A toy company that sells through retail chains needs a remote-controlled robot for children of 3 to 10. Each year's order is renewed before the Christmas season, so the toy must come out alike in every batch and pass incoming tests without rework.

The story is that the robot runs on water. The child fills a see-through tank from a small jug. The robot notices the water, stirs it visibly, announces that it has energy, and only then obeys its remote. It drives forwards and backwards and turns on the spot. Its eyes light, it speaks, and it answers a touch on the chest and a clap. Head and arms are posed by hand and stay put. It should look like a friendly robot with pointed ears, claw hands and caterpillar tracks.

It is used indoors on hard floors. Water will be spilt over it, but it won't be dipped. The remote (infrared, 38 kHz), the jug (spout 12 mm across) and the charging lead (USB Micro-B, 5 V) already exist. EN 71-1 and EN IEC 62115 apply.

The maker is a toy factory with moulding, pressing, painting, printing and electronics assembly, and suppliers of castings, springs, turned parts, textiles, motors, cells and packaging.

| Need | Target or limit |
|---|---|
| Volume | 60,000 a year |
| Height | 280 mm |
| Base, without arms | at most 185 × 150 mm |
| Dry mass | 550 g aimed at, 700 g at most |
| Water held | at least 70 ml |
| Speed | at least 0.2 m/s |
| Slope | 8°: stands at any heading, tank empty or full; drives up it forwards |
| Power | 3.7 V, 2.2 W driving with sound and light, 1 h a charge |
| Charging | at most 4 h |
| Posing by hand | arms 100°, head 40° each way |
| Pull on hands and ears | 90 N |

# The design

**What the floor and the child ask**

With a full tank I allow 0.71 kg, or 7.0 N. On 8° the slope takes 7.0 × sin 8° = 0.97 N, and rolling drag at 5% adds 0.35 N. On 36 mm tyres that is 1.32 × 18 / 2 = 12 mN m a side. The structure's worst load is not driving but the 90 N pull on a hand or an ear.

**Tracks that only look like tracks**

Real tracks must scrub sideways to turn. With 90 mm on the floor and a friction of 0.5, the scrubbing moment is 0.5 × 7 × 90 / 4 = 79 mN m. With tracks 111 mm apart and sprockets of 18 mm radius, that costs 13 mN m a side, as much as the slope, before any belt drag. One driven pod that steers itself needs only one motor, but it can't turn on command.

So each track housing hides one driven wheel, and the robot steers by their difference. A trailing caster carries the front, 70 mm ahead of the drive axles. The moulded tread ribs stay 1.5 mm above the floor, which suits hard floors but not rugs.

**Fitting the drives into 185 mm**

A 130-size motor gives 0.8 mN m at 6,600 rpm. Four spur stages of 12 to 32 teeth give 51 to 1, so the wheel turns at 130 rpm: 130 / 60 × π × 36 = 245 mm/s. At 0.9 a stage, the torque is 0.8 × 51 × 0.66 = 27 mN m against the 12 needed; I rate it at 20. The driver holds each motor to 0.42 A, which gives about 40 mN m at the wheel. That is 5 N on the last mesh's teeth, or 5 / (2.2 × 0.5 × 0.245) = 19 MPa, where acetal yields at about 60.

Behind the gearbox the motor reaches 41.3 mm inboard of the housing's seam, but the housing is only 17.5 mm deep there. Keeping the motor inside would push each housing out by 23.8 mm and make the base 213 mm wide. The motor's tail therefore passes into the belly, in a cup on the housing. The train leans 25° forward. The gears are acetal, in nylon trays; the three between motor and axle run on 2 mm steel pins. All the shafts stand in one tray and its lid, so centre distances don't depend on the housing.

**Staying upright**

I estimate the dry centre of gravity at 104 mm up and 38 mm ahead of the drive axles. With the caster trailing, the nearest tipping line runs from a tyre to a caster wheel, 21 mm away: atan(21 / 104) = 11°. With the caster turned about 45° aside it is only 16 mm away: atan(16 / 104) = 8.7°. Past that the robot rocks onto a tread. A slope of 8° needs 104 × tan 8° = 14.6 mm, and a caster 65 mm ahead of the axles would leave 14 mm, or about 7.5°. Further ahead than 70 mm, the boss for its pin would soon meet the speaker's seat. Backwards the full tank governs: its water brings the centre of gravity to about 33 mm ahead and 107 mm up, so the robot tips at atan(33 / 107) = 17°.

Driven into a wall it can rear up. The tread behind each wheel therefore rises at 14° and lands flat, which unloads the tyres. A level tread would prop the robot up with its wheels in the air.

The caster's wheels trail by 6.5 mm. I estimate swivel drag at 2 mN m, so 2 / 6.5 = 0.3 N at the wheels turns it. A greased 3 mm steel pin takes the weight on its end.

**Stirring water without a shaft seal**

A sealed shaft would put a wearing lip between the water and the electronics. Instead, a dry motor turns the rotor by two pairs of magnets through closed walls. The gap is 0.4 + 1.2 + 1.5 + 0.5 + 1.0 = 4.6 mm, counting the gaps in air and water, both walls and the floor under the wet magnets. I expect the coupling to slip at 2.3 mN m, against 1 mN m for the rotor in water; both need testing. The wet magnets sit in blind pockets under epoxy.

Two stainless pins sense water at 140 mm above the floor. The rotor's top is at 136 mm, so it is covered whenever the robot wakes. The pins pass into the torso through O-rings squeezed by 20%. Each presses a bronze leaf there, so the tank comes off without unplugging a wire.

The tank is polycarbonate: clear, tough and fit for ultrasonic welding. Its 16 mm filler leaves 2 mm round the jug's spout for air. A hood sheds water past the switch and charging socket, and a 3 mm kerb guards the opening at the waist.

**Arms that pass the ears**

At rest the inner side of the cuff's mouth is about 51 mm from the centreline, and the ear caps stand at 62 mm. On a level axis a raised hand would hit the head. The shoulder axis falls 7.5° outward, so a hand that rises 107 mm moves out by 107 × tan 7.5° = 14 mm and passes. That holds only while the head faces ahead.

An arm of about 32 g, 40 mm out, weighs on its shoulder with 13 mN m. An acetal leaf clicks in 32 teeth at an estimated 50 mN m. Bare friction would slacken with wear. Stops give 120° of swing.

The neck turns on a foam washer squeezed by about 30%, with stops at 45° each way. Its 10 mm bore passes the eye lead.

For the 90 N pull, each hand has a flange trapped inside the cuff. A 3 mm screw with an 8 mm flange holds the arm to its shoulder peg, and a toothed flange keeps the peg behind a rib in the torso. I expect about 1.7 mm of give there. Pulled outward, the hand also pries on that screw with 90 × 70 / 7 = 900 N or more, so this is the joint to test first. Before that, the bending of the arm's 2.5 mm wall under the flange must be worked out; a wider peg would lessen the prying. Each ear hangs on two barbs inside the head, whose strength needs the same sum.

**Shells for 60,000 a year**

At this volume every rigid plastic piece and the tyres are injection moulded, in 51 moulds. That is many, but it keeps the tools simple: most are two-plate. The shells are ABS with walls of about 1.5 mm, thickened to 2 mm at lapped seams, with 0.6 to 2° of draft. Screws enter from behind, inside or below where they can. Blue and grey trims are separate mouldings bonded with solvent; chest plate and belly panel are sprayed. Foam and gasket are die-cut, and touch foil and contacts are stamped.

**Cell, boards and leads**

A protected 14500 cell of 800 mAh holds 3.7 × 0.8 = 3.0 Wh. One of 600 mAh is cheaper, but its 2.2 Wh would be used up in the hour, with nothing in reserve. An 18650 would hold more, but it is 65 mm long in a belly 72 mm wide inside. That leaves under 4 mm an end for bay wall, protection board and lead, and it adds weight.

Motors, cell, speaker, microphone, screws and steel pins are bought. The main board sits in the torso, the switch and charger board low at the back, and the lamps with the infrared receiver behind the tinted visor. No two sockets on a board are alike, so each plug matches only one socket on its board. The leads to the torso's back have a service loop, so they are plugged while that shell stands off. The arms carry no wires.

**Building and opening it**

The chassis takes caster, cell and cover, then the belly closes over it. The housings, each with its gearbox, screw to the chassis from the side. The front torso shell goes on the waist and takes the arms, held by their leaves, and then the head. The rear shell closes all this, and the welded tank screws on, followed by its cap. Only the cell is meant for service: its cover has two hooks and one captive screw, so it needs a tool.

**Check against the brief**

- Volume: met in process; every made piece is moulded, stamped, die-cut, cold formed or a circuit board.
- Height: met, 280 mm at the ear tips.
- Base: met, 165 × 133 mm.
- Mass: the 550 g aim is missed. My tally is about 630 g, within the 700 g limit, to be weighed. Saving 80 g would take thinner shells, which would weaken the toy against pulls and drops, so I ask the buyer whether 630 g will do.
- Water: about 83 ml by estimate, to be measured.
- Speed: met by calculation, 0.245 m/s.
- Slope, standing: not shown yet, as the margin against tipping is under a tenth. With an empty tank and the caster turned aside, the robot stands to 8.7°, and with the caster trailing to 11°. At the worst the tipping line is 16 mm away where 14.6 mm is needed, so the centre of gravity, which is an estimate, is to be measured before tooling, also with the arms straight ahead. If it falls short, weight must move down or back. There is no brake, so whether the gear train keeps it from rolling is to be tested. Drag must hold 0.97 × 18 / 2 / 51 = 0.17 mN m at each motor, or the drives need a brake.
- Slope, climbing: met by calculation, 12 of 20 mN m.
- Power and running time: to be tested. One hour at 2.2 W takes 2.2 of the cell's 3.0 Wh, so 0.8 Wh may stay unused when the robot shuts down at 3.5 V.
- Charging: 800 mAh at 0.3 A is 2.7 hours plus the tail, within four; to be tested.
- Posing: met, 120° with the head facing ahead, and 45°. How far an arm rises beside a turned head is still to be worked out. Holding after wear is to be tested.
- Pull of 90 N, drops, spilt water and the rest of both standards: to be tested.

Two more weak spots stay open. The gear train has no clutch, so a hard shove goes through its teeth; I must work out that load before tooling, and add a clutch if they can't take it. The infrared receiver looks forward, so commands from behind rely on reflections; if these prove too weak, the back needs a second receiver. The toy isn't sealed against dipping, which the brief doesn't ask.

design.py (build123d, millimetres) builds the pieces and their assembly, and ends with product, the parts list, where each made piece names the folder of its shop programs. Its other words: bodies: what moves as one, the first standing still; joins: how the copies of a body hold; joints: a tree, each at 0 in the pose drawn; holds_by: the pair that keeps a setting, or hand, or load; stops: copies that meet at the end of a range; couples: gears, screws, belts and cables; rolls: how it runs on the floor; cables: drawn only; order: each copy with the way it comes from, and how far; show: about six seconds of the product at work; comes_out: pulls right out; along: threaded on before the wire is fixed; bends: pressed aside as the other moves; yearly: how many are made in a year; spec: the ratings, loads, sizes and flows of such a product; drives: what moves each axis; tools: tool points with their payload. Part 1 of 3:

FILE: design.py
"""Water-powered toy robot: moulded shells on two geared wheels and a caster, with a backpack tank."""

from functools import cache
from itertools import accumulate
from math import acos, cos, degrees, pi, radians, sin, tan

from build123d import *


# Moulding
WALL, PLATE = 1.5, 1.8  # of the shells, and of flat pieces that carry load
RIB = 1.1
DRAFT = 1.0
FINE_DRAFT = 0.6  # on ribs, bosses and bores
LIP, LIP_HEIGHT, SEAM_WALL = 1.05, 1.2, 2  # step lap between two shells, and the wall that carries its tongue
PLAY = 0.15  # a side, between mouldings
RECESS = 0.3  # seat of a trim panel

# Head, about its own centre; outlines are corners (x, y, radius) of the half at +x
HEAD_Z = 225.5
HEAD_TURN = 8
HEAD_FRONT = 36
HEAD_BACK = 32
HEAD_HALF_WIDTH = 53.6
HEAD_HALF_HEIGHT = 40
HEAD_RIM = [(18, -HEAD_HALF_HEIGHT, 150), (HEAD_HALF_WIDTH, -38, 19), (HEAD_HALF_WIDTH, 36, 17.5), (18, HEAD_HALF_HEIGHT, 150)]
HEAD_FACE = [(15, -31.5, 100), (45.5, -29.5, 9), (45.5, 25.5, 8), (15, 27, 100)]
VISOR = [(12, -28.6, 200), (42, -25.6, 8), (42, 15.6, 1.5), (36, 21.6, 1.5), (18.6, 21.6, 1), (11.7, 15.2, 1)]
EYE_X, EYE_Y = 18.7, -3.5
EYE_D, EYE_BORE, EYE_GAP = 21, 14.4, 2.4

# Ears, about the hub; +x is rearward
EAR_Z = 229
EAR_DEPTH = 5.2
EAR_SLOPE = 1.5  # the fin thins toward its tip
EAR_RIM = [(-21, -21, 20.5), (21, -21, 20.5), (21, 14, 90), (15, 53.8, 3), (-21, 25, 45)]
EAR_FACE = [(-17.5, -14.5, 16), (17.5, -14.5, 16), (17.5, 14, 85), (13.4, 50.3, 1.5), (-17.5, 23.5, 42)]
EAR_TIP = [(-30, 30, 0), (0, 34.5, 0), (9, 40.5, 0), (30, 40.5, 0), (30, 60, 0), (-30, 60, 0)]
EAR_STEP, EAR_STEP_INSET = 2.6, 1.6  # the ledge round the fin's raised face
EAR_CAP_D = 25.5

# Torso; heights are above the floor
WAIST_Z = 99
TORSO_TOP = 184
TORSO_HALF_WIDTH = 51
TORSO_DEPTH = 32  # each shell
TORSO_RIM = [(39.5, WAIST_Z, 4), (40.5, 111, 40), (TORSO_HALF_WIDTH, 143, 50), (TORSO_HALF_WIDTH, 176, 11), (32, TORSO_TOP, 30)]
CHEST_FACE = [(27, 102, 3), (28, 112, 25), (38, 141, 35), (38, 159, 6), (24, 161, 30)]
BACK_FACE = [(31, 102, 3), (32, 112, 25), (41, 141, 35), (41, 165, 6), (26, 167.5, 30)]
CHEST_PLATE = [(11, 122, 24), (28.5, 137, 40), (33.6, 163, 80), (33.6, 195, 1)]

# Arms: x forward, y up and z outward in the plane of the seam, from the shoulder
SHOULDER_Z = 158
ARM_X = 59.2
ARM_LEAN, ARM_SPREAD = 18, 5.5
LEFT_RAISE, RIGHT_RAISE = 0, 22.5
ELBOW_DROP = 36.4
CUFF = 64
LOBE = 1.8  # how far the three corners of cuff and hand stand out of the round
# height, half depth, thickness of the outer half, of the inner half
UPPER_ARM = [(12, 2.6, 2.1, 2.6), (11, 5.6, 2.7, 5.2), (8.7, 9.2, 3.4, 8.4), (5, 12, 4.6, 11), (0, 13.5, 6.4, 12.8), (-7, 13.8, 10, 13),
             (-14, 13.8, 13, 12.4), (-22, 13.5, 14.2, 11.8), (-30, 13, 13.4, 11.4), (-ELBOW_DROP, 12, 12, 11)]
# distance ahead, mean radius, share of the lobes
FOREARM = [(-16, 3, 0), (-14.6, 6.6, 0), (-11.5, 10.6, 0), (-6.5, 13.9, 0), (0, 15.4, 0), (9, 16.2, 0.1), (19, 17.6, 0.3), (29, 19.8, 0.55), (39, 22.4, 0.8),
           (48, 24.4, 1), (54, 25.2, 1), (58, 25.1, 1), (60, 24.7, 1)]
CUFF_R = 24
HAND_R = 21.7
# height over the cuff, mean radius, share of the lobes
HAND = [(-7.1, HAND_R, 1), (-4.6, 21.64, 1), (-2.1, 21.57, 1), (0.5, 21.45, 1), (3, 20.9, 0.97), (5.4, 19.6, 0.88), (7.4, 17.2, 0.7), (8.9, 14.2, 0.45), (10, 10.5, 0.15)]
CLAW_AT, CLAW_ROOT, CLAW_TIP, CLAW_HEIGHT, CLAW_BLEND = 16.4, 6.2, 2.8, 17, 2.5
PALM_D = 17.4

# Belly: side outlines are (depth, height, radius)
FLOOR_Z = 19.5
BELLY_HALF_WIDTH = 37.6
BELLY_EDGE = 4.5
BELLY_FRONT = [(33, FLOOR_Z - 9, 0), (49, 48, 62), (25.5, WAIST_Z + 3, 0)]
BELLY_BACK = [(47, FLOOR_Z - 9, 0), (47, 76, 24), (29, WAIST_Z + 3, 0)]
PANEL = [(22.6, FLOOR_Z - 5, 0), (22.6, 69, 1.5), (11.6, 74.5, 1.5), (11.6, WAIST_Z + 5, 0)]
SLOTS = [(56.5, 20), (49.5, 22.6), (42.6, 25.8)]  # height, length
SLOT_WIDTH = 2

# Track housings: x rearward, y up, z from the seam
SEAM_X = 55.5
HOUSING_IN, HOUSING_OUT = 17.5, 19.5
HOUSING_RIM = [(-70, 4.7, 24), (74, 4.7, 24), (36, 95.5, 18), (-2, 96, 150), (-39, 92.5, 14)]
HOUSING_EDGE = 4
HOUSING_SIDE = 1.4  # wall of the flat sides
SIDE_PANEL_INSET, SIDE_PANEL_OUT = 7.5, 22
BIG_HUB, BIG_HUB_D, BIG_HUB_OUT, BIG_HUB_SLOPE = (4, 48), 43, 27, 45
TOE_HUB, TOE_HUB_D, TOE_HUB_OUT, TOE_HUB_SLOPE = (-37, 29), 24, 25, 25
TREAD_HALF_WIDTH, TREAD_PROUD, TREAD_TOP = 12.7, 2.2, 31
# Behind the wheel the tread runs on as a rising heel, which catches the robot when it rears against a wall and still lets it back off
HEEL_START, HEEL_RISE, HEEL_LENGTH, HEEL_R = (48, HOUSING_RIM[0][1]), 14, 24, 14
CLEAT_D, CLEAT_PITCH = 3.2, 4.6

# Pod
POD_Y = -24
POD_D = 56
SKIRT_BOTTOM = 2.6

# Tapping screws 2.3 and their bosses
SCREW_D, SCREW_HEAD_D = 2.3, 4.4
PILOT, CLEAR, HEAD_ROOM = 1.85, 2.6, 5
BOSS_D, TUBE_D = 2 * SCREW_D, 7.2
SEAT = 1.8  # floor under a screw's head
# x, y, depth at which the two shells' bosses meet, depth at which the pilot hole ends
HEAD_SCREWS = [(way * x, y, 19, 34.2) for x, y in ((38, 28.5), (27, -31.5)) for way in (1, -1)]
TORSO_SCREWS = [(way * x, y, meet, end) for x, y, meet, end in ((33, 170, 12, 25.8), (35, 131, 16.6, 29.8)) for way in (1, -1)]
BELLY_SCREWS = [(way * 27, 86, 15, 30.6) for way in (1, -1)]
ARM_SCREWS = [(0, -19, 1, 11.8), (7, -ELBOW_DROP, 1, 14.3), (42, -ELBOW_DROP, 7, 20.8)]
HOUSING_SCREWS = [(x, y, 7, 20.4) for x, y in ((-20, 19), (41, 52.5), (-16, 80))]
WAIST_SCREWS = [(20, 107), (-20, 107)]

# Inside the head; depths are ahead of the seam
VISOR_FACE, VISOR_FLANGE = 35.5, 1.6
DIFFUSER = 1.2
BAFFLE_BORE = 22.6
EYE_BOARD_FACE = 22.6
EYE_BOARD = [(5, -35.5, 2), (31, -17, 2), (31, 10, 2), (5, 24.5, 2)]
EYE_BOARD_SCREWS = [(0, 20.5), (0, -32)]
EYE_SOCKET_AT = (0, 10)
BAFFLE_PEGS = [(3.5, EYE_Y), (-3.5, EYE_Y)]
BOARD = 1.2
EAR_WALL, EAR_PAD, EAR_BACKING = 1.4, 6.5, 1.2
EAR_HOOK = (6, 5.6, 7.3, 9.4)  # half width, inner face, outer face, barb
EAR_CAP_PEGS = [(8.5, 0), (-8.5, 0)]
EAR_TIP_PEG = (10, 44.5)
PIN_D = 2.4  # locating pegs of the trims

# Neck; heights are above the floor
COLLAR_R, COLLAR_TOP, COLLAR_BOTTOM = 21, 185.4, 178.5
NECK_R, NECK_BORE = 11, 10
NECK_SHELF, SHELF_LEAD = (175.6, 176.8), (0.6, 1.2)  # the torso's shelf under the collar, and the ramp that leads the washer onto it
NECK_FLANGE_R, NECK_LUG_R, NECK_LUG = 13.5, 17.5, 6
NECK_SWING = 45  # each way
NECK_RING, NECK_BEAD_D = (25, 32, 2.5), 26  # foam friction washer, stretched on its bead and squeezed 30%: bore, rim, thickness

# Shoulders
SHOULDER_FACE, SHOULDER_PAD_D, SHOULDER_PAD_RISE = 52.6, 22, 1.8
SHOULDER_CANT = 7.5  # the axis falls outward, so a rising hand swings out and passes the ear while the head faces ahead
PEG_D, PEG_END, PEG_FLOOR = 14, 42.7, 2.4
PEG_SCREW, PEG_SCREW_FLANGE, PEG_PILOT, PEG_BOSS_D = (3, 12), 8, 2.4, 6.4  # the flange spreads a pull at the hand over the arm's wall
PEG_KEY, PEG_KEY_AT, ARM_FLAT = (4, 2.2, 2.3), 5.6, 2.5  # width, length, height; the arm's wall round the keys
PEG_SCREW_SLOT = (3.5, 4.1)
SHOULDER_RIB = (43, 44.2)
DETENT_R, DETENT_DEPTH, DETENT_WIDTH, DETENT_TEETH = 11, 0.7, 3, 32
DETENT_LUG_R, DETENT_LUG = 15, 6
ARM_LOW, ARM_HIGH = -11.25, 108.75  # from level; the housing lies just behind the lower stop
LEAF, LEAF_WIDTH, LEAF_FACE = 1.6, 6, 11.5  # thickness, width, depth behind the shoulder axis
LEAF_SCREW, LEAF_PIN, LEAF_TIP = 22, 16, 42.5
LEAF_POST_D, LEAF_POST_CORE, LEAF_POST_STEP = 6.8, 4.4, -2.5  # cored from under the chest plate
LEAF_PRELOAD = 0.5  # it clicks at about 50 mN m, four times the arm's own moment
HAND_FLANGE = (1.2, 1.4)  # width, thickness

# Inside the torso
CHEST_PROUD, CHEST_RIM, CHEST_END = 1.5, 3, 7
CHEST_SCREWS = [(19, 146), (-19, 146)]
CHEST_BOSS = 25.5
FOIL_Z, FOIL_D, FOIL = 149, 20, 0.3
MAIN_BOARD, MAIN_BOARD_Z, MAIN_BOARD_BACK = (56, 40), 133, 17.2
MAIN_BOARD_SCREWS = [(24, 0), (-24, 0)]
# Keyed headers: pitch, length beyond the end pins, depth, height, height with the plug in
XH, PH, ZH, PICOBLADE = (2.5, 4.9, 5.75, 7, 9.8), (2, 3.9, 4.5, 6, 8), (1.5, 3, 3.5, 4.5, 5.6), (1.25, 3, 3.2, 4.2, 5.7)  # JST XH, PH and ZH, Molex PicoBlade
MAIN_SOCKETS = {"supply": (XH, 2, (-18.5, -16)), "left drive": (PH, 2, (-10, -16)), "right drive": (PH, 3, (-1.5, -16)), "speaker": (ZH, 2, (7, -16)),
                "microphone": (ZH, 3, (14.5, -16)), "back": (PH, 5, (-14, 16)), "eyes": (PH, 4, (0, 16)), "foil": (PICOBLADE, 2, (13, 16))}

# Tank, on the back; its depths are behind its own seam
TANK_RIM = [(7, 111, 3), (12, 100, 4), (44, 100, 7), (44, 121, 14), (22, 156, 8)]  # arched over the lower screw
TANK_FACE = [(10, 115.5, 6), (15, 105, 2.5), (39, 105, 4), (39, 120, 11), (19.5, 152, 5)]
TANK_DEPTH = 26
WELD_RIDGE = (0.5, 0.4)  # energy director, 60 degrees: foot, height
TANK_SCREWS = [(30.5, 152), (-30.5, 152), (0, 105.5)]
FILLER_D, FILLER_BORE, FILLER_AT, FILLER_TOP = 19.2, 16, 12.5, 166
THREAD_LEAD, THREAD_DEPTH, THREAD_ROOT, THREAD_DROP = 8, 1.2, 1.9, 3.2  # two starts; the drop is from the rim to a ridge's middle
CAP_D, CAP_BORE, CAP_DEPTH, CAP_LUG, CAP_LUG_DEPTH = 25, 22, 8.5, 45, 6.8  # the lug in degrees
GASKET_D, GASKET_BORE, GASKET, GASKET_SQUEEZE = 19.2, 13.6, 1.5, 0.25
MOUNT_FACE, MOUNT, MOUNT_SCREW_X = 22, 2, 18
PROBES = [(way * MOUNT_SCREW_X, 140) for way in (1, -1)]  # at the lowest water level, which covers the rotor
TANK_PIN, POTTED_BORE = 20, 2.05  # probes and rotor pin are potted in
PROBE_BOSS, PROBE_SPIGOT = (5, 2.5), 3.5  # in the water: across, high; length toward the torso
PROBE_RING, GLAND_D, GLAND = (2, 1.5), 4.4, 2  # O-ring 2 x 1.5 in the torso's back, squeezed 20%
CONTACT, CONTACT_WIDTH, CONTACT_TAG, CONTACT_PRESS = 0.3, 5, 7, 0.6
ROTOR_Z, ROTOR_D, ROTOR_BLADES = 126, 19.6, (60, 120, 240, 300)  # under water it takes 1 mN m at 1500 rpm
ROTOR_GAP, ROTOR_DISC, ROTOR_BLADE = 0.5, 1.2, 7.8
ROTOR_SEAT, THRUST_D, THRUST = 4.6, 4, 0.3  # the magnets pull the rotor against a washer on the plate's boss
MAGNET_D, MAGNET, MAGNET_AT = 5, 3, 6  # the coupling slips at 2.3 mN m
MAGNET_FLOOR, POTTING = 1, 1.2  # the wet magnets are pulled against their pockets' floors, under a plug of epoxy
COUPLING_WALL, COUPLING_GAP = 1.2, 0.4  # the torso's back is closed between the magnets
FLAT_MOTOR_D, FLAT_MOTOR_LENGTH, FLAT_MOTOR_HOLES = 24.4, 12.3, 16  # 300-size motor

# Inside the belly
PANEL_PROUD, PANEL_TOP = 0.8, WAIST_Z - 1.6
BELLY_LAPS = (48, 72)  # heights of the ribs that reach across the seam and hold the sides flush
PANEL_PEGS = [(0, 90), (17, 27), (-17, 27)]
SPEAKER_Z, SPEAKER_D, SPEAKER_FACE, SPEAKER_DEPTH = 49.5, 32, 37, 4.6
SPEAKER_SCREW_X = 22
SPEAKER_PAD_D, SPEAKER_PAD, SPEAKER_CLAMP = 12, 2.5, 30.7  # foam, squeezed 32% by the clamp at this depth
SWITCH_BOARD, SWITCH_BOARD_Z, SWITCH_BOARD_FACE = (46, 20), 49, 39.8
SWITCH_BOARD_SCREWS = [(19.3, 0), (-19.3, 0)]
SWITCH_AT, SWITCH_TRAVEL, USB_AT, LAMP_AT = (-8, 4), 2, (8, 4.5), (0, 7)
SWITCH_SOCKETS = {"cell": (PH, 2, (-8, -6)), "out": (XH, 2, (8, -6))}
MICROPHONE_Z, MICROPHONE_D, MICROPHONE = 64.5, 7.2, 3.5
HOOD, HOOD_DEPTH, HOOD_WALL = [(18.5, 46, 0), (18.5, 68, 2), (2, 73, 2)], 53, 1.3  # sheds spilt water past switch, socket, lamp and microphone
WAIST_OPENING, KERB = (11, 8.2), (1.2, 3)  # half width, depth; wall and height of the kerb that keeps water out of it

# Housings on the chassis
HOUSING_MOUNTS = [(-6, 38), (14, 38)]
HOUSING_PEG, HOUSING_PEG_D = (0, 82), 6
MOUNT_X = 35  # where the spigots meet the chassis
HUB_DISH_D, HUB_NAVE_D = 38, 14
SIDE_TRIM, SIDE_TRIM_AT, SIDE_TRIM_TURN = (19, 6), (-31.5, 57), 68
TOE_TRIM_D, TOE_TRIM_AT = 5.5, (-40, 22)

# Chassis; heights are above the floor
PLATE_Z = FLOOR_Z - PLATE
CHASSIS = (37.3, -36, 46.6)  # half width, front, back
UPRIGHT, UPRIGHT_CHEEK = (28, 29.5), (4.4, 5.8)
SKIRT_SCREW_R, SKIRT_SCREW_ANGLES = 23, (90, 190, 350)
CELL_X, CELL_Y, CELL_Z, CELL_D, CELL_LENGTH = 2.7, 28.5, 26.5, 14.5, 52  # 14500 with its protection
BAY_HALF_LENGTH, BAY_WALL = 29.4, 1.5  # with room at the cell's end for its lead to turn
CELL_PLUG, CELL_PLUG_AT = (25, 3.8, 5.8), (0, 17.4, 22.2)  # JST RCY, mated; it lies behind the cover and comes out with the cell
PLUG_POCKET, LEAD_HOLE = (18.5, 14), (12, 18.2, 14.3, 19)  # half length and front; the hole in its roof
CELL_PAD, CELL_PAD_Y = (30, 18, 2.5), 24.2  # foam, squeezed 38% under cell and plug
COVER = (31.5, 12.1, 45.5)  # half width, front, back
COVER_TAB_X, COVER_TAB, COVER_HOOK = 24, (5, 1.6), 2
COVER_SCREW_Y, COVER_SCREW = 40.6, (2.5, 8)  # M2.5, kept in the cover by its washer
INSERT, RETAINER, RETAINER_ROOM = (3.5, 4), (5, 0.5), 2.2  # across, long

# Caster in the pod, about its swivel; heights are above the floor
SWIVEL_Y, TRAIL = -30, 6.5
WHEEL_D, WHEEL_WIDTH, WHEEL_X = 15, 4.5, 5.6
WHEEL_PIN, SADDLES = (3, 20), ((1.8, 2.9, 1), (8.3, 11.3, 3.5))  # the saddles' inner face, outer face and front
KINGPIN, KINGPIN_Z, KINGPIN_BOSS_D = (3, 24), 9.5, 6  # greased; its end carries the weight, so the caster swivels at 2 mN m
CARRIER_R, CARRIER_BOTTOM, CARRIER_FLANGE, CARRIER_TOP, CARRIER_WALL = 18.3, 2.4, 4.8, 17, 1.4
CARRIER_SCREWS = [(way * 11.3, -4, 0, 7.5) for way in (1, -1)]

# Drives, one in each housing: module 0.5, four spur stages, 51 to 1; y runs up the train from the axle, z inboard from the gearbox's base
MODULE, PRESSURE_ANGLE, SHIFT, BACKLASH = 0.5, 20, 0.2, 0.05
PINION_TEETH, WHEEL_TEETH, STAGES = 12, 32, 4
CENTRES = MODULE * (PINION_TEETH + WHEEL_TEETH) / 2
SHAFT_D, HUB_D, AXLE_D, AXLE_BOSS_D = 2, 4.4, 3, 6
PRESS, RUN = 0.08, 0.15  # a bore lies so much under a knurl, or over a shaft that runs in it
PRESS_BORE, RUN_BORE = SHAFT_D - PRESS, SHAFT_D + RUN
AXLE_Y, AXLE_LENGTH, AXLE_END = 40, 28, 15
TYRE_D, TYRE_WIDTH, TYRE_STRETCH = 36, 7, 0.35
RIM_D, WHEEL_HUB = 30, (6.5, 8.4)
WHEEL_Z = -WHEEL_HUB[1] / 2 - 0.2
WHEEL_SLOT, SLOT_DRAFT = (14, 15.5, 9), 3  # how far it reaches ahead of the axle, behind it, and above the floor
GEARBOX, GEARBOX_WALL, LID_Z = [(10.5, -10.5, 10), (10.5, 56.5, 4)], 1.5, 14.7
GEARBOX_LEAN, GEARBOX_OUT = 25, 2.2  # forward, and outboard of the housing's seam
GEARBOX_EARS, GEARBOX_PADS = [(14, 20), (-14, 20)], [(0, 6), (7.5, 53.5), (-7.5, 53.5)]
LID_SCREWS = [(10.9, 5.5), (0, 56.5)]
GEAR_FACE, GEAR_STEP, GEAR_Z, OUTPUT_HUB = 2.2, 3, 2.2, (4.6, 6.8)
GEAR_PIN, GEAR_PIN_Z = 14, 1
PINION_LENGTH, PINION_Z = 4, 10.2
COMPOUND = GEAR_STEP + 0.2 + GEAR_FACE
COMPOUNDS = [((k + 1) * CENTRES, GEAR_Z - 0.2 + k * GEAR_STEP) for k in range(STAGES - 1)]  # y, z
MOTOR_Y, MOTOR_Z = STAGES * CENTRES, LID_Z + GEARBOX_WALL
MOTOR_D, MOTOR_FLATS, MOTOR_LENGTH = 20.1, 15.1, 25  # 130-size motor
MOTOR_NOSE_D, MOTOR_TAIL_D = 6.15, 9.9
MOTOR_TAG, MOTOR_TAG_AT = (4, 1.5, 2), (4.5, 2.5)  # with its solder: wide, high, long; from the middle of the lower flat, and from the rear face
CUP_D, CUP_BORE = 23.6, 20.5  # the housing's cup holds the motor on the lid, and reaches into the belly
CUP_SLOT, CUP_SLOT_REACH = 14, 12  # along the cup's underside and into its floor


def both(half):
    """A symmetric outline from its half at +x, listed from the bottom up."""
    return [*half, *((-x, y, r) for x, y, r in reversed(half))]


def oblong(x0, x1, y0, y1, r=0):
    x0, x1, y0, y1 = *sorted((x0, x1)), *sorted((y0, y1))
    return [(x0, y0, r), (x1, y0, r), (x1, y1, r), (x0, y1, r)]


def legs(corners):
    """Each corner with its radius and the directions to its two neighbours."""
    points = [Vector(x, y) for x, y, _ in corners]
    for k, (p, corner) in enumerate(zip(points, corners)):
        yield p, corner[2], (points[k - 1] - p).normalized(), (points[(k + 1) % len(points)] - p).normalized()


def inset(corners, by):
    """A counter-clockwise outline moved inward."""
    moved = []
    for p, r, back, on in legs(corners):
        a, b = Vector(back.Y, -back.X), Vector(-on.Y, on.X)
        q = p + (a + b) * (by / (1 + a.dot(b)))
        moved.append((q.X, q.Y, r and max(r - by * (1 if on.cross(back).Z > 0 else -1), 0.3)))
    return moved


def outline(corners, z=0):
    """Straights and tangent arcs through the corners."""
    bends, lift = [], Vector(0, 0, z)
    for p, r, back, on in legs(corners):
        half, p = radians(back.get_angle(on)) / 2, p + lift
        bends.append((p + back * (r / tan(half)), p + (back + on).normalized() * (r / sin(half) - r), p + on * (r / tan(half)), r))
    edges = []
    for (start, middle, end, r), following in zip(bends, bends[1:] + bends[:1]):
        if r:
            edges.append(Edge.make_three_point_arc(start, middle, end))
        edges.append(Edge.make_line(end, following[0]))
    return Wire(edges)


def prism(corners, z0, z1, draft=DRAFT):
    """The outline at z0, drawn to z1 and narrowing by the draft."""
    if not draft:
        return Solid.extrude(Face(outline(corners, z0)), (0, 0, z1 - z0))
    return Solid.make_loft([outline(corners, z0), outline(inset(corners, abs(z1 - z0) * tan(radians(draft))), z1)], ruled=True)


def rib(x0, x1, y0, y1, tip, root):
    """A wall of this plan at its tip, thickening toward its root."""
    return prism(oblong(x0, x1, y0, y1), tip, root, -FINE_DRAFT)


def peg(x, y, d, tip, root, draft=FINE_DRAFT):
    """A round post or core pin, d across at its tip and thickening toward its root."""
    length, place = abs(root - tip), Plane((x, y, tip), x_dir=(0.6, 0.8, 0), z_dir=(0, 0, root - tip))
    if not draft:
        return Solid.make_cylinder(d / 2, length, place)
    return Solid.make_cone(d / 2, d / 2 + length * tan(radians(draft)), length, place)


def turned(profile, x=0, y=0):
    """A profile of (radius, z) revolved about an upright axis."""
    section = Face(Wire.make_polygon([(0.6 * r, 0.8 * r, z) for r, z in profile]))
    return Pos(x, y) * Solid.revolve(section, 360, Axis.Z)


def slab(z0, z1):
    return prism(oblong(-300, 300, -300, 300), z0, z1, 0)


def polar(radius, angle, about=(0, 0)):
    return about[0] + radius * cos(radians(angle)), about[1] + radius * sin(radians(angle))


def pillow(rim, face, depth, wall=0, full=0.85, slope=0, start=-3):
    """A half shell's skin, lofted from its rim at z = 0 over to a flat face at depth; with wall, the skin that lies so far inside."""
    width, height = max(p[0] - q[0] for p, q in zip(rim, face)), depth - wall - start
    shoulder = Edge.make_bezier((0, 0), (0, full * height), ((1 - full) * width, height - 0.04 * width), (width, height))
    sections, steps = [], 24
    for k in range(steps + 1):
        point = shoulder.position_at(k / steps)
        inward, z = point.X / width, start + point.Y
        corners = [tuple(a + (b - a) * inward for a, b in zip(p, q)) for p, q in zip(rim, face)]
        section = outline(inset(corners, wall * (1 - 0.6 * inward) + z * tan(radians(DRAFT))))
        sections.append(Pos(0, 0, z) * Rot(-slope * max(z, 0) / depth, 0, 0) * section)
    return Solid.make_loft(sections)


def ring(points):
    return Wire([Edge.make_spline(points, periodic=True, parameters=list(range(len(points) + 1)))])


def three_lobed(radius, share, first=0):
    """The rounded triangle of cuff and hand, with a corner toward -y."""
    points = []
    for k in range(24):
        a = radians(first + 15 * k)
        reach, swing = radius + share * LOBE * sin(3 * a), 3 * share * LOBE * cos(3 * a)
        points.append(Vector(reach * cos(a) - swing * sin(a), reach * sin(a) + swing * cos(a)))
    return ring(points)


def shrunk(rows, wall):
    """Rows of (place, sizes ...) moved inward, square to their own slope."""
    moved = []
    for k, row in enumerate(rows):
        a, b = rows[max(k - 1, 0)], rows[min(k + 1, len(rows) - 1)]
        normal = Vector(a[1] - b[1], b[0] - a[0]).normalized() * (1 if rows[-1][0] > rows[0][0] else -1)
        moved.append((row[0] - wall * normal.X, row[1] - wall * normal.Y, *row[2:]))
    return moved


# The skin

@cache
def head_skin(depth, wall=0):
    return pillow(both(HEAD_RIM), both(HEAD_FACE), depth, wall, 0.95)


@cache
def ear_skin(wall=0):
    ledge = EAR_STEP - wall
    beside_face = slab(ledge, 10) - prism(inset(EAR_RIM, EAR_STEP_INSET + 0.8 * wall), ledge, EAR_DEPTH + 1, 8)
    return pillow(EAR_RIM, EAR_FACE, EAR_DEPTH, wall, slope=EAR_SLOPE, start=-1) - beside_face


@cache
def chest_skin(wall=0):
    return pillow(both(TORSO_RIM), both(CHEST_FACE), TORSO_DEPTH, wall, 0.8)


@cache
def back_skin(wall=0):
    return pillow(both(TORSO_RIM), both(BACK_FACE), TORSO_DEPTH, wall, 0.9)


@cache
def arm_skin(side, wall=0):
    """Upper arm and forearm on one side of the seam: 1 is the outer half, -1 the inner."""
    sections = []
    for row, moved in zip(UPPER_ARM, shrunk(UPPER_ARM, wall)):
        thick = row[2 if side > 0 else 3] - wall * (1.05 if row[0] < 10 else 0.7)
        sections.append(ring([Vector(moved[1] * sin(k * pi / 8), moved[0], -side * thick * cos(k * pi / 8)) for k in range(16)]))
    across = lambda x: Plane((x, -ELBOW_DROP, 0), x_dir=(0, 0, -side), z_dir=(side, 0, 0))
    forearm = Solid.make_loft([across(x) * three_lobed(r, share) for x, r, share in shrunk(FOREARM, wall)])
    return Solid.make_loft(sections).fuse(forearm)


@cache
def hand_skin(wall=0):
    """The hand's cap with its three claws; z is forward from the cuff."""
    rows = [(z - 3 * (k == 0) * bool(wall), r, share) for k, (z, r, share) in enumerate(shrunk(HAND, wall))]
    cap = Solid.make_loft([Pos(0, 0, z) * three_lobed(r, share) for z, r, share in rows])
    with BuildPart() as claw:
        with Locations((0, 0, 2 - wall)):
            Cone(CLAW_ROOT - wall, CLAW_TIP - wall * 0.85, CLAW_HEIGHT - 2, align=(Align.CENTER, Align.CENTER, Align.MIN))
        fillet(claw.edges().sort_by(Axis.Z)[-1], (CLAW_TIP - wall * 0.85) * 0.9)
    with BuildPart() as skin:
        add([cap, *(Pos(*polar(CLAW_AT, a)) * claw.part for a in (30, 150, 270))])
        if not wall:
            fillet(skin.faces().filter_by(GeomType.CONE).edges().filter_by(GeomType.BSPLINE), CLAW_BLEND)
    return skin.part


@cache
def belly_skin(back, wall=0):
    """One belly shell's skin: its side outline drawn across, between drafted sides and top."""
    side = inset([(-4, FLOOR_Z - 9, 0), *(BELLY_BACK if back else BELLY_FRONT), (-4, WAIST_Z + 3, 0)], wall)
    across = Plane((0, 0, 0), x_dir=(0, 0, 1), z_dir=(-1, 0, 0))
    with BuildPart() as skin:
        add(across * prism(side, -50, 50, 0))
        add(prism(oblong(wall - BELLY_HALF_WIDTH, BELLY_HALF_WIDTH - wall, 0, WAIST_Z - wall), -3, 60, FINE_DRAFT), mode=Mode.INTERSECT)
        outer = skin.edges().filter_by(lambda e: min(v.Z for v in e.vertices()) > 15 and abs(e.center().X) > 30)
        fillet(outer, BELLY_EDGE - wall)
    return skin.part


TREAD_RIM = [HOUSING_RIM[0], (*HEEL_START, HEEL_R), (*polar(HEEL_LENGTH, HEEL_RISE, HEEL_START), HEEL_R), *HOUSING_RIM[2:]]


@cache
def housing_skin(outer, wall=0):
    """One half of a track housing with its tread band; the outer half carries a panel and two imitation wheels."""
    depth, rim, flat = HOUSING_OUT if outer else HOUSING_IN, inset(HOUSING_RIM, wall), wall * HOUSING_SIDE / WALL
    with BuildPart() as skin:
        add(prism(inset(rim, -3 * tan(radians(2))), -3, depth - flat, 2))
        fillet(skin.edges().group_by(Axis.Z)[-1], HOUSING_EDGE + outer - wall)
        band = prism(inset(TREAD_RIM, wall - TREAD_PROUD), -3, TREAD_HALF_WIDTH - wall)
        add(band & prism(oblong(-90, 90, -10, TREAD_TOP - wall), -4, 20))
        if outer:
            add(prism(inset(HOUSING_RIM, SIDE_PANEL_INSET - 0.4 + wall / 2), depth - 0.5 - flat, SIDE_PANEL_OUT - flat, 40))
            for (x, y), d, out, slope in ((BIG_HUB, BIG_HUB_D, BIG_HUB_OUT, BIG_HUB_SLOPE), (TOE_HUB, TOE_HUB_D, TOE_HUB_OUT, TOE_HUB_SLOPE)):
                add(peg(x, y, d - 2 * wall * tan(radians(45 - slope / 2)), out - wall, depth - 0.5 - flat, slope))
    return skin.part


# Features that the shells share

def half_shell(outer, room, rim, tongue, start=-90):
    """A skin cut at its seam and hollowed; with tongue, the wall thickens toward the seam from y = start up, and its inner half stands past it."""
    solid = outer & slab(0, 100)
    if tongue:
        solid = solid.fuse(prism(inset(rim, LIP + 0.08), 0, -LIP_HEIGHT) & prism(oblong(-90, 90, start, 200), -5, 5, 0))
        room = room - (prism(oblong(-90, 90, start, 200), -5, 50) - prism(inset(rim, SEAM_WALL - 0.05), -5, 50, FINE_DRAFT))
    return solid - room


def lip_groove(rim):
    return prism(inset(rim, LIP), -1, LIP_HEIGHT + 0.1) - prism(inset(rim, SEAM_WALL + 0.2), -2, 3, 0)


def within(features, skin):
    """Bosses and ribs, ended inside the wall."""
    beyond = slab(0, 100) - skin
    return [solid for feature in features for solid in (feature - beyond).solids()]


def bosses(screws, root=60):
    return [peg(x, y, BOSS_D, meet, root) for x, y, meet, _ in screws]


def pilots(screws):
    """Pilot holes with their lead-in."""
    return [turned([(0, meet - way), (CLEAR / 2, meet - way), (CLEAR / 2, meet), (PILOT / 2, meet + 0.5 * way), (PILOT / 2 - abs(end - meet) * tan(radians(FINE_DRAFT)), end), (0, end)], x, y)
            for x, y, meet, end in screws for way in [1 if end > meet else -1]]


def tubes(screws, root=60):
    """Screw wells that reach across the seam to the other shell's bosses."""
    return [peg(x, y, TUBE_D, -meet - 1, root) for x, y, meet, _ in screws]


def wells(screws, root=60):
    """A well's bore for head and driver, its hole, and the socket that centres it on the boss."""
    return [peg(x, y, HEAD_ROOM, SEAT - meet, root + 1).fuse(peg(x, y, CLEAR, -meet - 1, SEAT + 1 - meet, 0), peg(x, y, BOSS_D + 0.2, -meet, -meet - 2, 10))
            for x, y, meet, _ in screws]


def across_x(y, z, d, x0, x1):
    return Solid.make_cylinder(d / 2, abs(x1 - x0), Plane((x0, y, z), x_dir=(0, 0, -1), z_dir=(x1 - x0, 0, 0)))


def across_y(x, z, d, y0, y1):
    return Solid.make_cylinder(d / 2, abs(y1 - y0), Plane((x, y0, z), x_dir=(0, 0, -1), z_dir=(0, y1 - y0, 0)))


def bare_board(corners, holes):
    with BuildPart() as board:
        with BuildSketch():
            add(Face(outline(corners)))
            with Locations(*holes):
                Circle(CLEAR / 2, mode=Mode.SUBTRACT)
        extrude(amount=BOARD)
    return board.part


def other_hand(part, plane=Plane.XY):
    with BuildPart() as mirrored:
        add(part)
        mirror(about=plane, mode=Mode.REPLACE)
    return mirrored.part


# Head. Each moulding lies with its seam at z = 0 and is drawn along z.

def head_openings():
    """Notches in the seam for the neck, its two keys and the ears' hooks."""
    bottom, hub = -HEAD_HALF_HEIGHT, EAR_Z - HEAD_Z
    neck = across_y(0, 0, 2 * (NECK_R + PLAY), bottom - 3, bottom + 4).fuse(prism(oblong(-14.2, 14.2, bottom - 3, bottom + 4), -3, NECK_LUG / 2 + 0.1, 0))
    return [neck, *(prism(oblong(way * 50, way * 57, hub - EAR_HOOK[2] - PLAY, hub + EAR_HOOK[2] + PLAY), -3, EAR_HOOK[0] + PLAY) for way in (1, -1))]


def make_head_front():
    rim = both(HEAD_RIM)
    posts = [(x, y, EYE_BOARD_FACE, 34) for x, y in EYE_BOARD_SCREWS]
    with BuildPart() as shell:
        add(half_shell(head_skin(HEAD_FRONT), head_skin(HEAD_FRONT, WALL), rim, True))
        add(within(bosses(HEAD_SCREWS + posts), head_skin(HEAD_FRONT, 1.2)))
        add([*pilots(HEAD_SCREWS + posts), *head_openings()], mode=Mode.SUBTRACT)
        add(prism(inset(both(VISOR), -PLAY), HEAD_FRONT - WALL - 0.5, HEAD_FRONT + 1, 0), mode=Mode.SUBTRACT)
        add(prism(inset(both(VISOR), -0.05), VISOR_FACE - 0.1, HEAD_FRONT + 0.1, -50), mode=Mode.SUBTRACT)  # bevel round the visor
    return shell.part


def make_head_back():
    rim = both(HEAD_RIM)
    with BuildPart() as shell:
        add(half_shell(head_skin(HEAD_BACK), head_skin(HEAD_BACK, WALL), rim, False))
        add(within(tubes(HEAD_SCREWS), head_skin(HEAD_BACK, 1.2)))
        add([*wells(HEAD_SCREWS), lip_groove(rim)], mode=Mode.SUBTRACT)
        add(head_openings(), mode=Mode.SUBTRACT)
    return shell.part


def eye_arcs(grow=0):
    """Two rings, each split level into an upper and a lower arc."""
    with BuildSketch() as arcs:
        with Locations((EYE_X, EYE_Y), (-EYE_X, EYE_Y)):
            Circle(EYE_D / 2 + grow)
            Circle(EYE_BORE / 2 - grow, mode=Mode.SUBTRACT)
            Rectangle(EYE_D + 2, EYE_GAP - 2 * grow, mode=Mode.SUBTRACT)
    return arcs.sketch


def make_visor():
    seat, back = HEAD_FRONT - WALL, VISOR_FACE - WALL
    with BuildPart() as visor:
        add(prism(both(VISOR), seat, VISOR_FACE, 0))
        add(prism(inset(both(VISOR), -VISOR_FLANGE), seat - 1.3, seat, 0))  # flange behind the window
        add(prism(inset(both(VISOR), 1.5), seat - 2, back), mode=Mode.SUBTRACT)
        add([peg(x, y, BOSS_D + 1, seat - 2, seat + 0.1, 0) for x, y, *_ in HEAD_SCREWS + EYE_BOARD_SCREWS], mode=Mode.SUBTRACT)
        extrude(Pos(0, 0, back - 1) * eye_arcs(), amount=4, mode=Mode.SUBTRACT)
    return visor.part


def make_eye_diffuser():
    back = VISOR_FACE - WALL
    with BuildPart() as diffuser:
        with BuildSketch(Plane.XY.offset(back - DIFFUSER)):
            with Locations((0, EYE_Y)):
                SlotCenterToCenter(2 * EYE_X, BAFFLE_BORE + 3)
        extrude(amount=DIFFUSER)
        extrude(Pos(0, 0, back) * eye_arcs(-0.1), amount=WALL)
    return diffuser.part


def make_eye_baffle():
    """Two light wells and their web, clamped between diffuser and board"""
    top = VISOR_FACE - WALL - DIFFUSER
    with BuildPart() as baffle:
        add([peg(x, EYE_Y, BAFFLE_BORE + 2.6, top, EYE_BOARD_FACE) for x in (EYE_X, -EYE_X)])
        add(rib(-9, 9, EYE_Y - 0.6, EYE_Y + 0.6, top, EYE_BOARD_FACE))
        add([peg(x, EYE_Y, BAFFLE_BORE, top + 1, EYE_BOARD_FACE - 1) for x in (EYE_X, -EYE_X)], mode=Mode.SUBTRACT)
        add([peg(x, y, PIN_D, EYE_BOARD_FACE + 4, EYE_BOARD_FACE - BOARD, 0) for x, y in BAFFLE_PEGS])
    return baffle.part


def make_eye_board():
    with BuildPart() as board:
        add(bare_board(both(EYE_BOARD), EYE_BOARD_SCREWS + BAFFLE_PEGS))
    return board.part


def ear_windows():
    """The mould's way in to the barbs; the hub cap hides it."""
    half, _, outer, barb = EAR_HOOK
    return [rib(-half - 0.6, half + 0.6, way * outer, way * (barb + 0.6), -SEAM_WALL - 0.35, 10) for way in (1, -1)]


def ear_backing(grow=0):
    return prism(inset(EAR_RIM, 1.2 - grow), -1, EAR_BACKING, 0)


@cache
def make_left_ear():
    half, inner, _, barb = EAR_HOOK
    with BuildPart() as ear:
        add(ear_skin() & slab(0, 20))
        add(peg(0, 0, EAR_CAP_D + 1, EAR_PAD, EAR_DEPTH - 0.6, 68))  # the hub's shallow cone
        add(ear_skin(EAR_WALL) - prism(inset(EAR_TIP, -EAR_WALL), -2, 10, -DRAFT), mode=Mode.SUBTRACT)
        add(prism(EAR_TIP, -1, 10, -DRAFT) - ear_backing(), mode=Mode.SUBTRACT)
        add(peg(*EAR_TIP_PEG, PIN_D, EAR_BACKING + 1.5, 0.5, 0))
        add([rib(-half, half, way * inner, way * barb, -SEAM_WALL - 2, EAR_DEPTH - 0.7) for way in (1, -1)])
        add(rib(-RIB / 2, RIB / 2, -inner, inner, -SEAM_WALL - 2, EAR_DEPTH - 0.7))  # the web braces each hook on the other
        fillet(ear.edges(Select.NEW).filter_by(lambda e: e.center().Z > -SEAM_WALL), RIB / 2)
        add([*ear_windows(), *(peg(x, y, PIN_D + 0.1, 3, 10, 0) for x, y in EAR_CAP_PEGS)], mode=Mode.SUBTRACT)
    return ear.part


def make_right_ear():
    return other_hand(make_left_ear(), Plane.YZ)


@cache
def make_left_ear_tip():
    with BuildPart() as tip:
        add(ear_skin() & prism(inset(EAR_TIP, 0.05), 0, 10))
        add([ear_backing(0.1), peg(*EAR_TIP_PEG, PIN_D + 0.1, EAR_BACKING + 1.7, 0.5, 0)], mode=Mode.SUBTRACT)
    return tip.part


def make_right_ear_tip():
    return other_hand(make_left_ear_tip(), Plane.YZ)


def make_ear_cap():
    with BuildPart() as cap:
        with BuildSketch(Plane.XZ):
            with BuildLine():
                Polyline((0, 1.9), (0, 0), (EAR_CAP_D / 2, 0), (EAR_CAP_D / 2, 0.9))
                TangentArc((0, 1.9), (EAR_CAP_D / 2, 0.9), tangent=(1, 0))
            make_face()
        revolve(axis=Axis.Z)
        add([peg(x, y, PIN_D, -2.5, 0.3, 0) for x, y in EAR_CAP_PEGS])
    return cap.part


NECK_HOLLOW = [(9.4, 170), (9.4, COLLAR_BOTTOM + 1.3), (COLLAR_R - 1.6, COLLAR_BOTTOM + 1.7), (COLLAR_R - 1.6, COLLAR_TOP - 1.8), (9.4, COLLAR_TOP - 1.4),
               (9.4, 188), (NECK_BORE / 2, 188.2), (NECK_BORE / 2, 195)]


def make_neck_half():
    """Two alike make the neck: a collar, a keyed flange in the head, and a flange with a stop lug in the torso."""
    low, high, bead = NECK_SHELF[0] - 0.15, HEAD_Z - HEAD_HALF_HEIGHT + SEAM_WALL + 0.4, NECK_BEAD_D / 2
    outside = [(NECK_FLANGE_R, low - 2.2), (NECK_FLANGE_R, low - 0.05), (NECK_R, low + 0.05), (NECK_R, NECK_SHELF[1] + 0.3), (bead, NECK_SHELF[1] + 0.4),
               (bead, COLLAR_BOTTOM), (COLLAR_R, COLLAR_BOTTOM + 0.3), (COLLAR_R, COLLAR_TOP - 0.3), (NECK_R, COLLAR_TOP + 0.1), (NECK_R, high),
               (14, high + 0.1), (14, high + 1.5)]
    with BuildPart() as neck:
        with BuildSketch():
            Polygon((0, low - 2.7), *outside, (0, high + 2), align=None)
            Polygon((0, 170), *NECK_HOLLOW, (0, 195), align=None, mode=Mode.SUBTRACT)
        revolve(axis=Axis.Y)
        add(slab(0, 50), mode=Mode.INTERSECT)
        add(rib(-NECK_LUG / 2, NECK_LUG / 2, COLLAR_TOP - 0.8, high + 0.8, 14, 10))  # key
        add(rib(-NECK_LUG / 2, NECK_LUG / 2, low - 2.1, low - 0.2, NECK_LUG_R, 12))  # stop lug
        add(rib(COLLAR_R - 3, COLLAR_R - 1.9, COLLAR_BOTTOM + 2, COLLAR_TOP - 2.1, -2, 8))  # tab into the other half
    return neck.part


def make_neck_ring():
    bore, rim, thickness = NECK_RING
    with BuildPart() as washer:
        Cylinder(rim / 2, thickness)
        Hole(bore / 2)
    return washer.part


# Torso

def canted(way):
    """Tilts what belongs to one shoulder about the middle of its face."""
    return Pos(way * SHOULDER_FACE, SHOULDER_Z) * Rot(0, 0, -way * SHOULDER_CANT) * Pos(-way * SHOULDER_FACE, -SHOULDER_Z)


def torso_openings():
    """Notches in the seam for collar, neck, shoulder pegs and the belly's lugs."""
    collar = across_y(0, 0, 2 * (COLLAR_R + 0.3), NECK_SHELF[1] + 0.3, TORSO_TOP + 5)
    neck = across_y(0, 0, 2 * (NECK_R + PLAY), NECK_SHELF[0] - 1, NECK_SHELF[1] + 1)
    waist = prism(oblong(-26, 26, WAIST_Z - 3, WAIST_Z + 3.5), -3, 10)
    return [collar.fuse(neck), waist, *(canted(way) * across_x(SHOULDER_Z, 0, PEG_D + 0.3, way * 42, way * (SHOULDER_FACE - 0.05)) for way in (1, -1))]


def shoulder_pads():
    """The canted faces that the arms turn on; they close the gap up to the arms' tops."""
    r, face = SHOULDER_PAD_D / 2, SHOULDER_FACE - 0.1
    pad = turned([(0, TORSO_HALF_WIDTH - 3), (r, TORSO_HALF_WIDTH - 3), (r, face - 0.25), (0, face)])
    return [(canted(way) * Pos(0, SHOULDER_Z + SHOULDER_PAD_RISE) * Rot(0, way * 90, 0) * pad) & slab(0, 20) for way in (1, -1)]


def torso_ribs():
    """The neck's shelf with its ties and stops, and the shoulders' inner bearings with their ties to the side walls"""
    (drop, run), top = SHELF_LEAD, NECK_SHELF[1]
    ramp = Plane((-NECK_LUG_R, 0, 0), x_dir=(0, 1, 0), z_dir=(1, 0, 0)) * prism([(top - drop, 0, 0), (top + drop, 0, 0), (top + drop, 2 * run, 0)], 0, 2 * NECK_LUG_R, 0)
    ribs = [rib(-26, 26, *NECK_SHELF, 0, 40) - ramp]
    for way in (1, -1):
        neck_lug = Rot(0, -way * NECK_SWING, 0) * prism(oblong(0, way * 30, 160, 190), -10, NECK_LUG / 2 + 0.05, 0)
        ribs += [rib(way * 24.9, way * 26.3, NECK_SHELF[0] - 0.2, TORSO_TOP + 3, 0, 40),
                 rib(way * 7.9, way * 9.9, NECK_SHELF[0] - 2.5, NECK_SHELF[0] + 0.5, 12, 40) - neck_lug,
                 canted(way) * rib(way * SHOULDER_RIB[0], way * SHOULDER_RIB[1], SHOULDER_Z - 14, SHOULDER_Z + 14, 0, 40),
                 canted(way) * rib(way * SHOULDER_RIB[1], way * SHOULDER_FACE, SHOULDER_Z - RIB / 2, SHOULDER_Z + RIB / 2, PEG_D / 2 + 0.5, 40)]
    return ribs


def chest_pockets():
    return [peg(x, y, BOSS_D + 0.3, CHEST_BOSS, 40) for x, y in CHEST_SCREWS]


def waist_sockets(start):
    return [peg(x, y, TUBE_D + 0.4, start, 40) for x, y in WAIST_SCREWS]


def leaf_posts():
    """They reach across the seam, so that the detent leaves keep the arms in the open shell"""
    return [(p.X, p.Y, -LEAF_FACE, LEAF_POST_STEP - 1) for way in (1, -1) for p in [(canted(way) * Pos(way * LEAF_SCREW, SHOULDER_Z)).position]]


def make_torso_front():
    rim, low = both(TORSO_RIM), radians(-ARM_LOW)
    stop = SHOULDER_Z - DETENT_LUG_R * sin(low) - DETENT_LUG / 2 * cos(low) - 0.05
    posts = [(x, MAIN_BOARD_Z + y, MAIN_BOARD_BACK, 30) for x, y in MAIN_BOARD_SCREWS]
    inside = [*bosses(TORSO_SCREWS + posts), *torso_ribs(), *waist_sockets(WALL + 0.2), *(peg(x, y, TUBE_D, CHEST_BOSS - 1.4, 40) for x, y in CHEST_SCREWS),
              *bosses(leaf_posts(), 0), *(peg(x, y, LEAF_POST_D, LEAF_POST_STEP, 40) for x, y, *_ in leaf_posts())]
    for way in (1, -1):
        inside += [canted(way) * feature for feature in (
            rib(way * 39.5, way * 43.6, stop - 1.6, stop, DETENT_R, 40),  # the arm's lower stop
            rib(way * (LEAF_PIN - 2.8), way * (LEAF_SCREW - 1.6), SHOULDER_Z - RIB / 2, SHOULDER_Z + RIB / 2, -LEAF_FACE, 40),
            peg(way * LEAF_PIN, SHOULDER_Z, PIN_D, -LEAF_FACE - LEAF, 40))]
    with BuildPart() as shell:
        add(half_shell(chest_skin().fuse(*shoulder_pads()), chest_skin(WALL), rim, True))
        add(within(inside, chest_skin(1.2)))
        add(prism(both(CHEST_PLATE), CHEST_END, 40, 0) - chest_skin(RECESS), mode=Mode.SUBTRACT)
        add([*pilots(TORSO_SCREWS + posts + leaf_posts()), *torso_openings(), *chest_pockets(), peg(0, FOIL_Z, FOIL_D + 4, 28, 40, 0)], mode=Mode.SUBTRACT)
        add([peg(x, y, LEAF_POST_CORE, LEAF_POST_STEP + 1.3, 40) for x, y, *_ in leaf_posts()], mode=Mode.SUBTRACT)
        add([*(peg(x, y, CLEAR, 20, 30, 0) for x, y in CHEST_SCREWS), *(peg(x, y, BOSS_D + 0.1, 30, 0, FINE_DRAFT / 1.1) for x, y in WAIST_SCREWS)], mode=Mode.SUBTRACT)
    return shell.part


def waist_wells():
    return [(x, y, -WALL, 0) for x, y in WAIST_SCREWS]


def tank_bosses():
    return [(x, y, TORSO_DEPTH, 24) for x, y in TANK_SCREWS]


GLAND_FLOOR = TORSO_DEPTH - PROBE_SPIGOT - GLAND


def glands():
    """For each probe: its hole, the O-ring's bore and a lead-in"""
    r, hole = GLAND_D / 2, SHAFT_D / 2 + 0.2
    return [turned([(0, GLAND_FLOOR - 2), (hole, GLAND_FLOOR - 2), (hole, GLAND_FLOOR), (r, GLAND_FLOOR), (r, TORSO_DEPTH - 1), (r + 1, TORSO_DEPTH + 1), (0, TORSO_DEPTH + 1)], x, y)
            for x, y in PROBES]

def make_torso_back():
    rim = both(TORSO_RIM)
    posts = [(way * MOUNT_SCREW_X, ROTOR_Z, MOUNT_FACE, 30) for way in (1, -1)]
    raised_lug = Pos(0, SHOULDER_Z) * Rot(ARM_HIGH - 90, 0, 0) * prism(oblong(-60, 60, 0, 20), -10, DETENT_LUG / 2 + 0.05, 0)
    inside = [*tubes(TORSO_SCREWS), *bosses(posts), *torso_ribs(), *waist_sockets(WALL), *(peg(x, y, BOSS_D, 22.8, 40) for x, y in TANK_SCREWS),
              *(peg(x, y, TUBE_D, GLAND_FLOOR - 1.2, 40) for x, y in PROBES)]
    inside += [canted(way) * (rib(way * 39.5, way * 43.6, SHOULDER_Z + 11.2, SHOULDER_Z + 13.2, 6, 40) - raised_lug) for way in (1, -1)]  # the arms' upper stops, loaded end on
    with BuildPart() as shell:
        add(half_shell(back_skin().fuse(*shoulder_pads()), back_skin(WALL), rim, False))
        add(within(inside, back_skin(1.2)))
        add([*wells(TORSO_SCREWS), *pilots(posts + tank_bosses()), lip_groove(rim)], mode=Mode.SUBTRACT)
        add([peg(x, y, HEAD_ROOM, WALL + SEAT, 41).fuse(peg(x, y, CLEAR, 0, 6, 0)) for x, y in WAIST_SCREWS], mode=Mode.SUBTRACT)
        add([*torso_openings(), *glands(), peg(0, ROTOR_Z, ROTOR_D + 2, TORSO_DEPTH - COUPLING_WALL, 28)], mode=Mode.SUBTRACT)
    return shell.part


def make_chest_plate():
    shield, back = inset(both(CHEST_PLATE), PLAY), TORSO_DEPTH - RECESS
    screws = [(x, y, CHEST_BOSS, back + 0.4) for x, y in CHEST_SCREWS]
    with BuildPart() as plate:
        add(chest_skin(-0.8) & prism(shield, CHEST_END + PLAY, 40, 0))
        add(chest_skin(-CHEST_PROUD) & prism(inset(shield, CHEST_RIM), CHEST_END + PLAY, 40, 0))
        add(chest_skin(RECESS), mode=Mode.SUBTRACT)
        add(across_y(0, 0, 2 * (COLLAR_R + 0.4), NECK_SHELF[0], 200), mode=Mode.SUBTRACT)
        add(bosses(screws, back + 0.5))
        add(pilots(screws), mode=Mode.SUBTRACT)
    return plate.part


def make_touch_foil():
    with BuildPart() as foil:
        Cylinder(FOIL_D / 2, FOIL, align=(Align.CENTER, Align.CENTER, Align.MIN))
    return foil.part


def make_main_board():
    width, height = MAIN_BOARD
    with BuildPart() as board:
        add(bare_board(oblong(-width / 2, width / 2, -height / 2, height / 2, 2), MAIN_BOARD_SCREWS))
    return board.part


def make_detent_leaf():
    """A flat spring whose nose clicks in the shoulder peg's teeth and presses the peg into the front shell"""
    nose = LEAF_FACE - (DETENT_R - DETENT_DEPTH) + LEAF_PRELOAD - 0.1  # its blunt tip seats 0.1 short of the groove's floor
    with BuildPart() as leaf:
        add(prism(oblong(LEAF_PIN - 3, LEAF_TIP, -LEAF_WIDTH / 2, LEAF_WIDTH / 2, 0.5), -LEAF, 0, 0))
        with BuildSketch(Plane.YZ.offset(LEAF_TIP)):
            Polygon((-1.2, 0), (1.2, 0), (0.2, nose), (-0.2, nose), align=None)
        extrude(amount=0.4 - DETENT_WIDTH)
        add([peg(LEAF_SCREW, 0, CLEAR, -3, 1, 0), peg(LEAF_PIN, 0, PIN_D + 0.1, -3, 1, 0)], mode=Mode.SUBTRACT)
    return leaf.part


# Arms: the halves of the right arm, mirrored for the left

def arm_frame(way):
    """The seam's plane with the forearm level; way is 1 on the robot's left, at +x."""
    return Pos(way * ARM_X, 0, SHOULDER_Z) * Rot(0, 0, way * ARM_SPREAD) * Rot(0, -way * ARM_LEAN, 0) * Plane((0, 0, 0), x_dir=(0, -1, 0), z_dir=(-1, 0, 0)).location


def peg_frame(way):
    """On the shoulder's face, z into the torso and x rearward, away from the stop lug."""
    inward, rise = polar(1, SHOULDER_CANT)
    return Plane((way * SHOULDER_FACE, 0, SHOULDER_Z), x_dir=(0, 1, 0), z_dir=(-way * inward, 0, rise)).location


WRIST = Plane((CUFF, -ELBOW_DROP, 0), x_dir=(0, 0, -1), z_dir=(1, 0, 0)).location
SHOULDER = arm_frame(-1).inverse() * peg_frame(-1)
PEG_LENGTH = SHOULDER_FACE - PEG_END
HAND_SEAT = HAND[0][0] + HAND_FLANGE[1] + 0.1


def lobed_prism(radius, z0, z1, first=0):
    return Solid.extrude(Face(Pos(0, 0, z0) * three_lobed(radius, 1, first)), (0, 0, z1 - z0))


def cuff_bore(side, beyond=1):
    return WRIST * lobed_prism(HAND_R + PLAY, HAND_SEAT - 1, beyond, 0 if side > 0 else 180)


def arm_body(side, wall=0):
    """The arm's skin, flattened where the inner half lies against the torso."""
    body = arm_skin(side, wall)
    return body if side > 0 else body - SHOULDER * peg(0, 0, 60, -wall * ARM_FLAT / WALL, 20, 0)


def arm_shell(side):
    up_to = lambda x, start=0: prism(oblong(-60, x, -90, 40), start * side, 50 * side, 0.7)
    room = arm_body(side, WALL) & up_to(CUFF + HAND_SEAT + 0.25, -1)
    cuff = WRIST * lobed_prism(CUFF_R, -5, 1, 0 if side > 0 else 180)
    solid = (arm_body(side) & up_to(FOREARM[-1][0] - 0.1, -1)).fuse(cuff) & up_to(CUFF)
    backstops = [rib(CUFF - 14, CUFF + HAND[0][0] - 0.2, y - RIB / 2, y + RIB / 2, 11 * side, 40 * side) for y in (8 - ELBOW_DROP, -8 - ELBOW_DROP)]
    return solid - room - cuff_bore(side), backstops


@cache
def make_right_arm_outer():
    shell, backstops = arm_shell(1)
    with BuildPart() as arm:
        add(shell)
        add([feature & arm_body(1, 1) for feature in bosses(ARM_SCREWS) + backstops])
        add(pilots(ARM_SCREWS), mode=Mode.SUBTRACT)
    return arm.part


@cache
def make_right_arm_inner():
    shell, backstops = arm_shell(-1)
    key_slot = (PEG_KEY[0] + 0.35, PEG_KEY[1] + 1.2)
    slots = [((SHOULDER * Pos(0, y, -ARM_FLAT / 2)).position, size) for y, size in ((0, PEG_SCREW_SLOT), (PEG_KEY_AT, key_slot), (-PEG_KEY_AT, key_slot))]
    with BuildPart() as arm:
        add(shell)
        add([feature & arm_body(-1, 1) for feature in [*(tube.mirror(Plane.XY) for tube in tubes(ARM_SCREWS)), *backstops]])
        add([well.mirror(Plane.XY) for well in wells(ARM_SCREWS)], mode=Mode.SUBTRACT)
        add([prism(oblong(p.X - w / 2, p.X + w / 2, p.Y - h / 2, p.Y + h / 2, 0.3), p.Z + 3, p.Z - 3, -FINE_DRAFT) for p, (w, h) in slots], mode=Mode.SUBTRACT)  # for the peg's screw and keys
    return arm.part


def make_left_arm_outer():
    return other_hand(make_right_arm_outer())


def make_left_arm_inner():
    return other_hand(make_right_arm_inner())


def make_hand():
    root, width = HAND[0][0], HAND_FLANGE[0]
    with BuildPart() as hand:
        add(hand_skin())
        add(lobed_prism(HAND_R + width, root, root + HAND_FLANGE[1]))
        add(hand_skin(WALL), mode=Mode.SUBTRACT)
        add(turned([(0, PALM_SEAT), (PALM_D / 2 + 2, PALM_SEAT), (PALM_D / 2 + 2, HAND[-1][0] - 0.8), (0, HAND[-1][0] - 0.8)]))  # seat of the palm disc
        add(peg(0, 0, PALM_D, 5, 12, 0), mode=Mode.SUBTRACT)
    return hand.part


PALM_SEAT = HAND[-1][0] - 2.6


def make_palm_disc():
    """Dished, and set a little below the palm."""
    r = PALM_D / 2 - 0.05
    with BuildPart() as disc:
        with BuildSketch(Plane.XZ):
            with BuildLine():
                Polyline((0, 1), (0, -0.6), (r - 1.5, 0), (r - 1.4, -1.1), (r + 1.3, -1.1), (r + 1.3, 0), (r, 0), (r, 2.2), (r - 0.5, 2.2))
                TangentArc((0, 1), (r - 0.5, 2.2), tangent=(1, 0))
            make_face()
        revolve(axis=Axis.Z)
    return disc.part


def make_shoulder_peg():
    """The arm's journal, keyed and screwed to it; its flange has the click teeth and the stop lug"""
    pitch = 360 / DETENT_TEETH
    teeth = [polar(r, pitch * (k + share)) for k in range(DETENT_TEETH)
             for r, share in ((DETENT_R - DETENT_DEPTH, -0.06), (DETENT_R - DETENT_DEPTH, 0.06), (DETENT_R, 0.41), (DETENT_R, 0.59))]
    width, length, height = PEG_KEY
    with BuildPart() as journal:
        with BuildSketch(Plane.XY.offset(PEG_LENGTH)):
            Polygon(*teeth, align=None)
            Rectangle(DETENT_LUG_R, DETENT_LUG, align=(Align.MAX, Align.CENTER))
        extrude(amount=DETENT_WIDTH)
        add(peg(0, 0, PEG_D - 0.1, 0, PEG_LENGTH + 0.5))
        add([peg(0, 0, PEG_D - 2 * PLATE, PEG_FLOOR, 15), peg(0, 0, 17, PEG_LENGTH + PLATE, 15)], mode=Mode.SUBTRACT)
        add([peg(0, 0, PEG_BOSS_D, PEG_LENGTH + PLATE, 1), *(prism(oblong(-width / 2, width / 2, y - length / 2, y + length / 2, 0.5), -height, 0.5, 0) for y in (PEG_KEY_AT, -PEG_KEY_AT))])
        add(turned([(0, 0), (PEG_SCREW[0] / 2 + 0.15, 0), (PEG_PILOT / 2, 0.5), (PEG_PILOT / 2 - 0.1, PEG_LENGTH + 0.6), (0, PEG_LENGTH + 0.6)]), mode=Mode.SUBTRACT)
    return journal.part
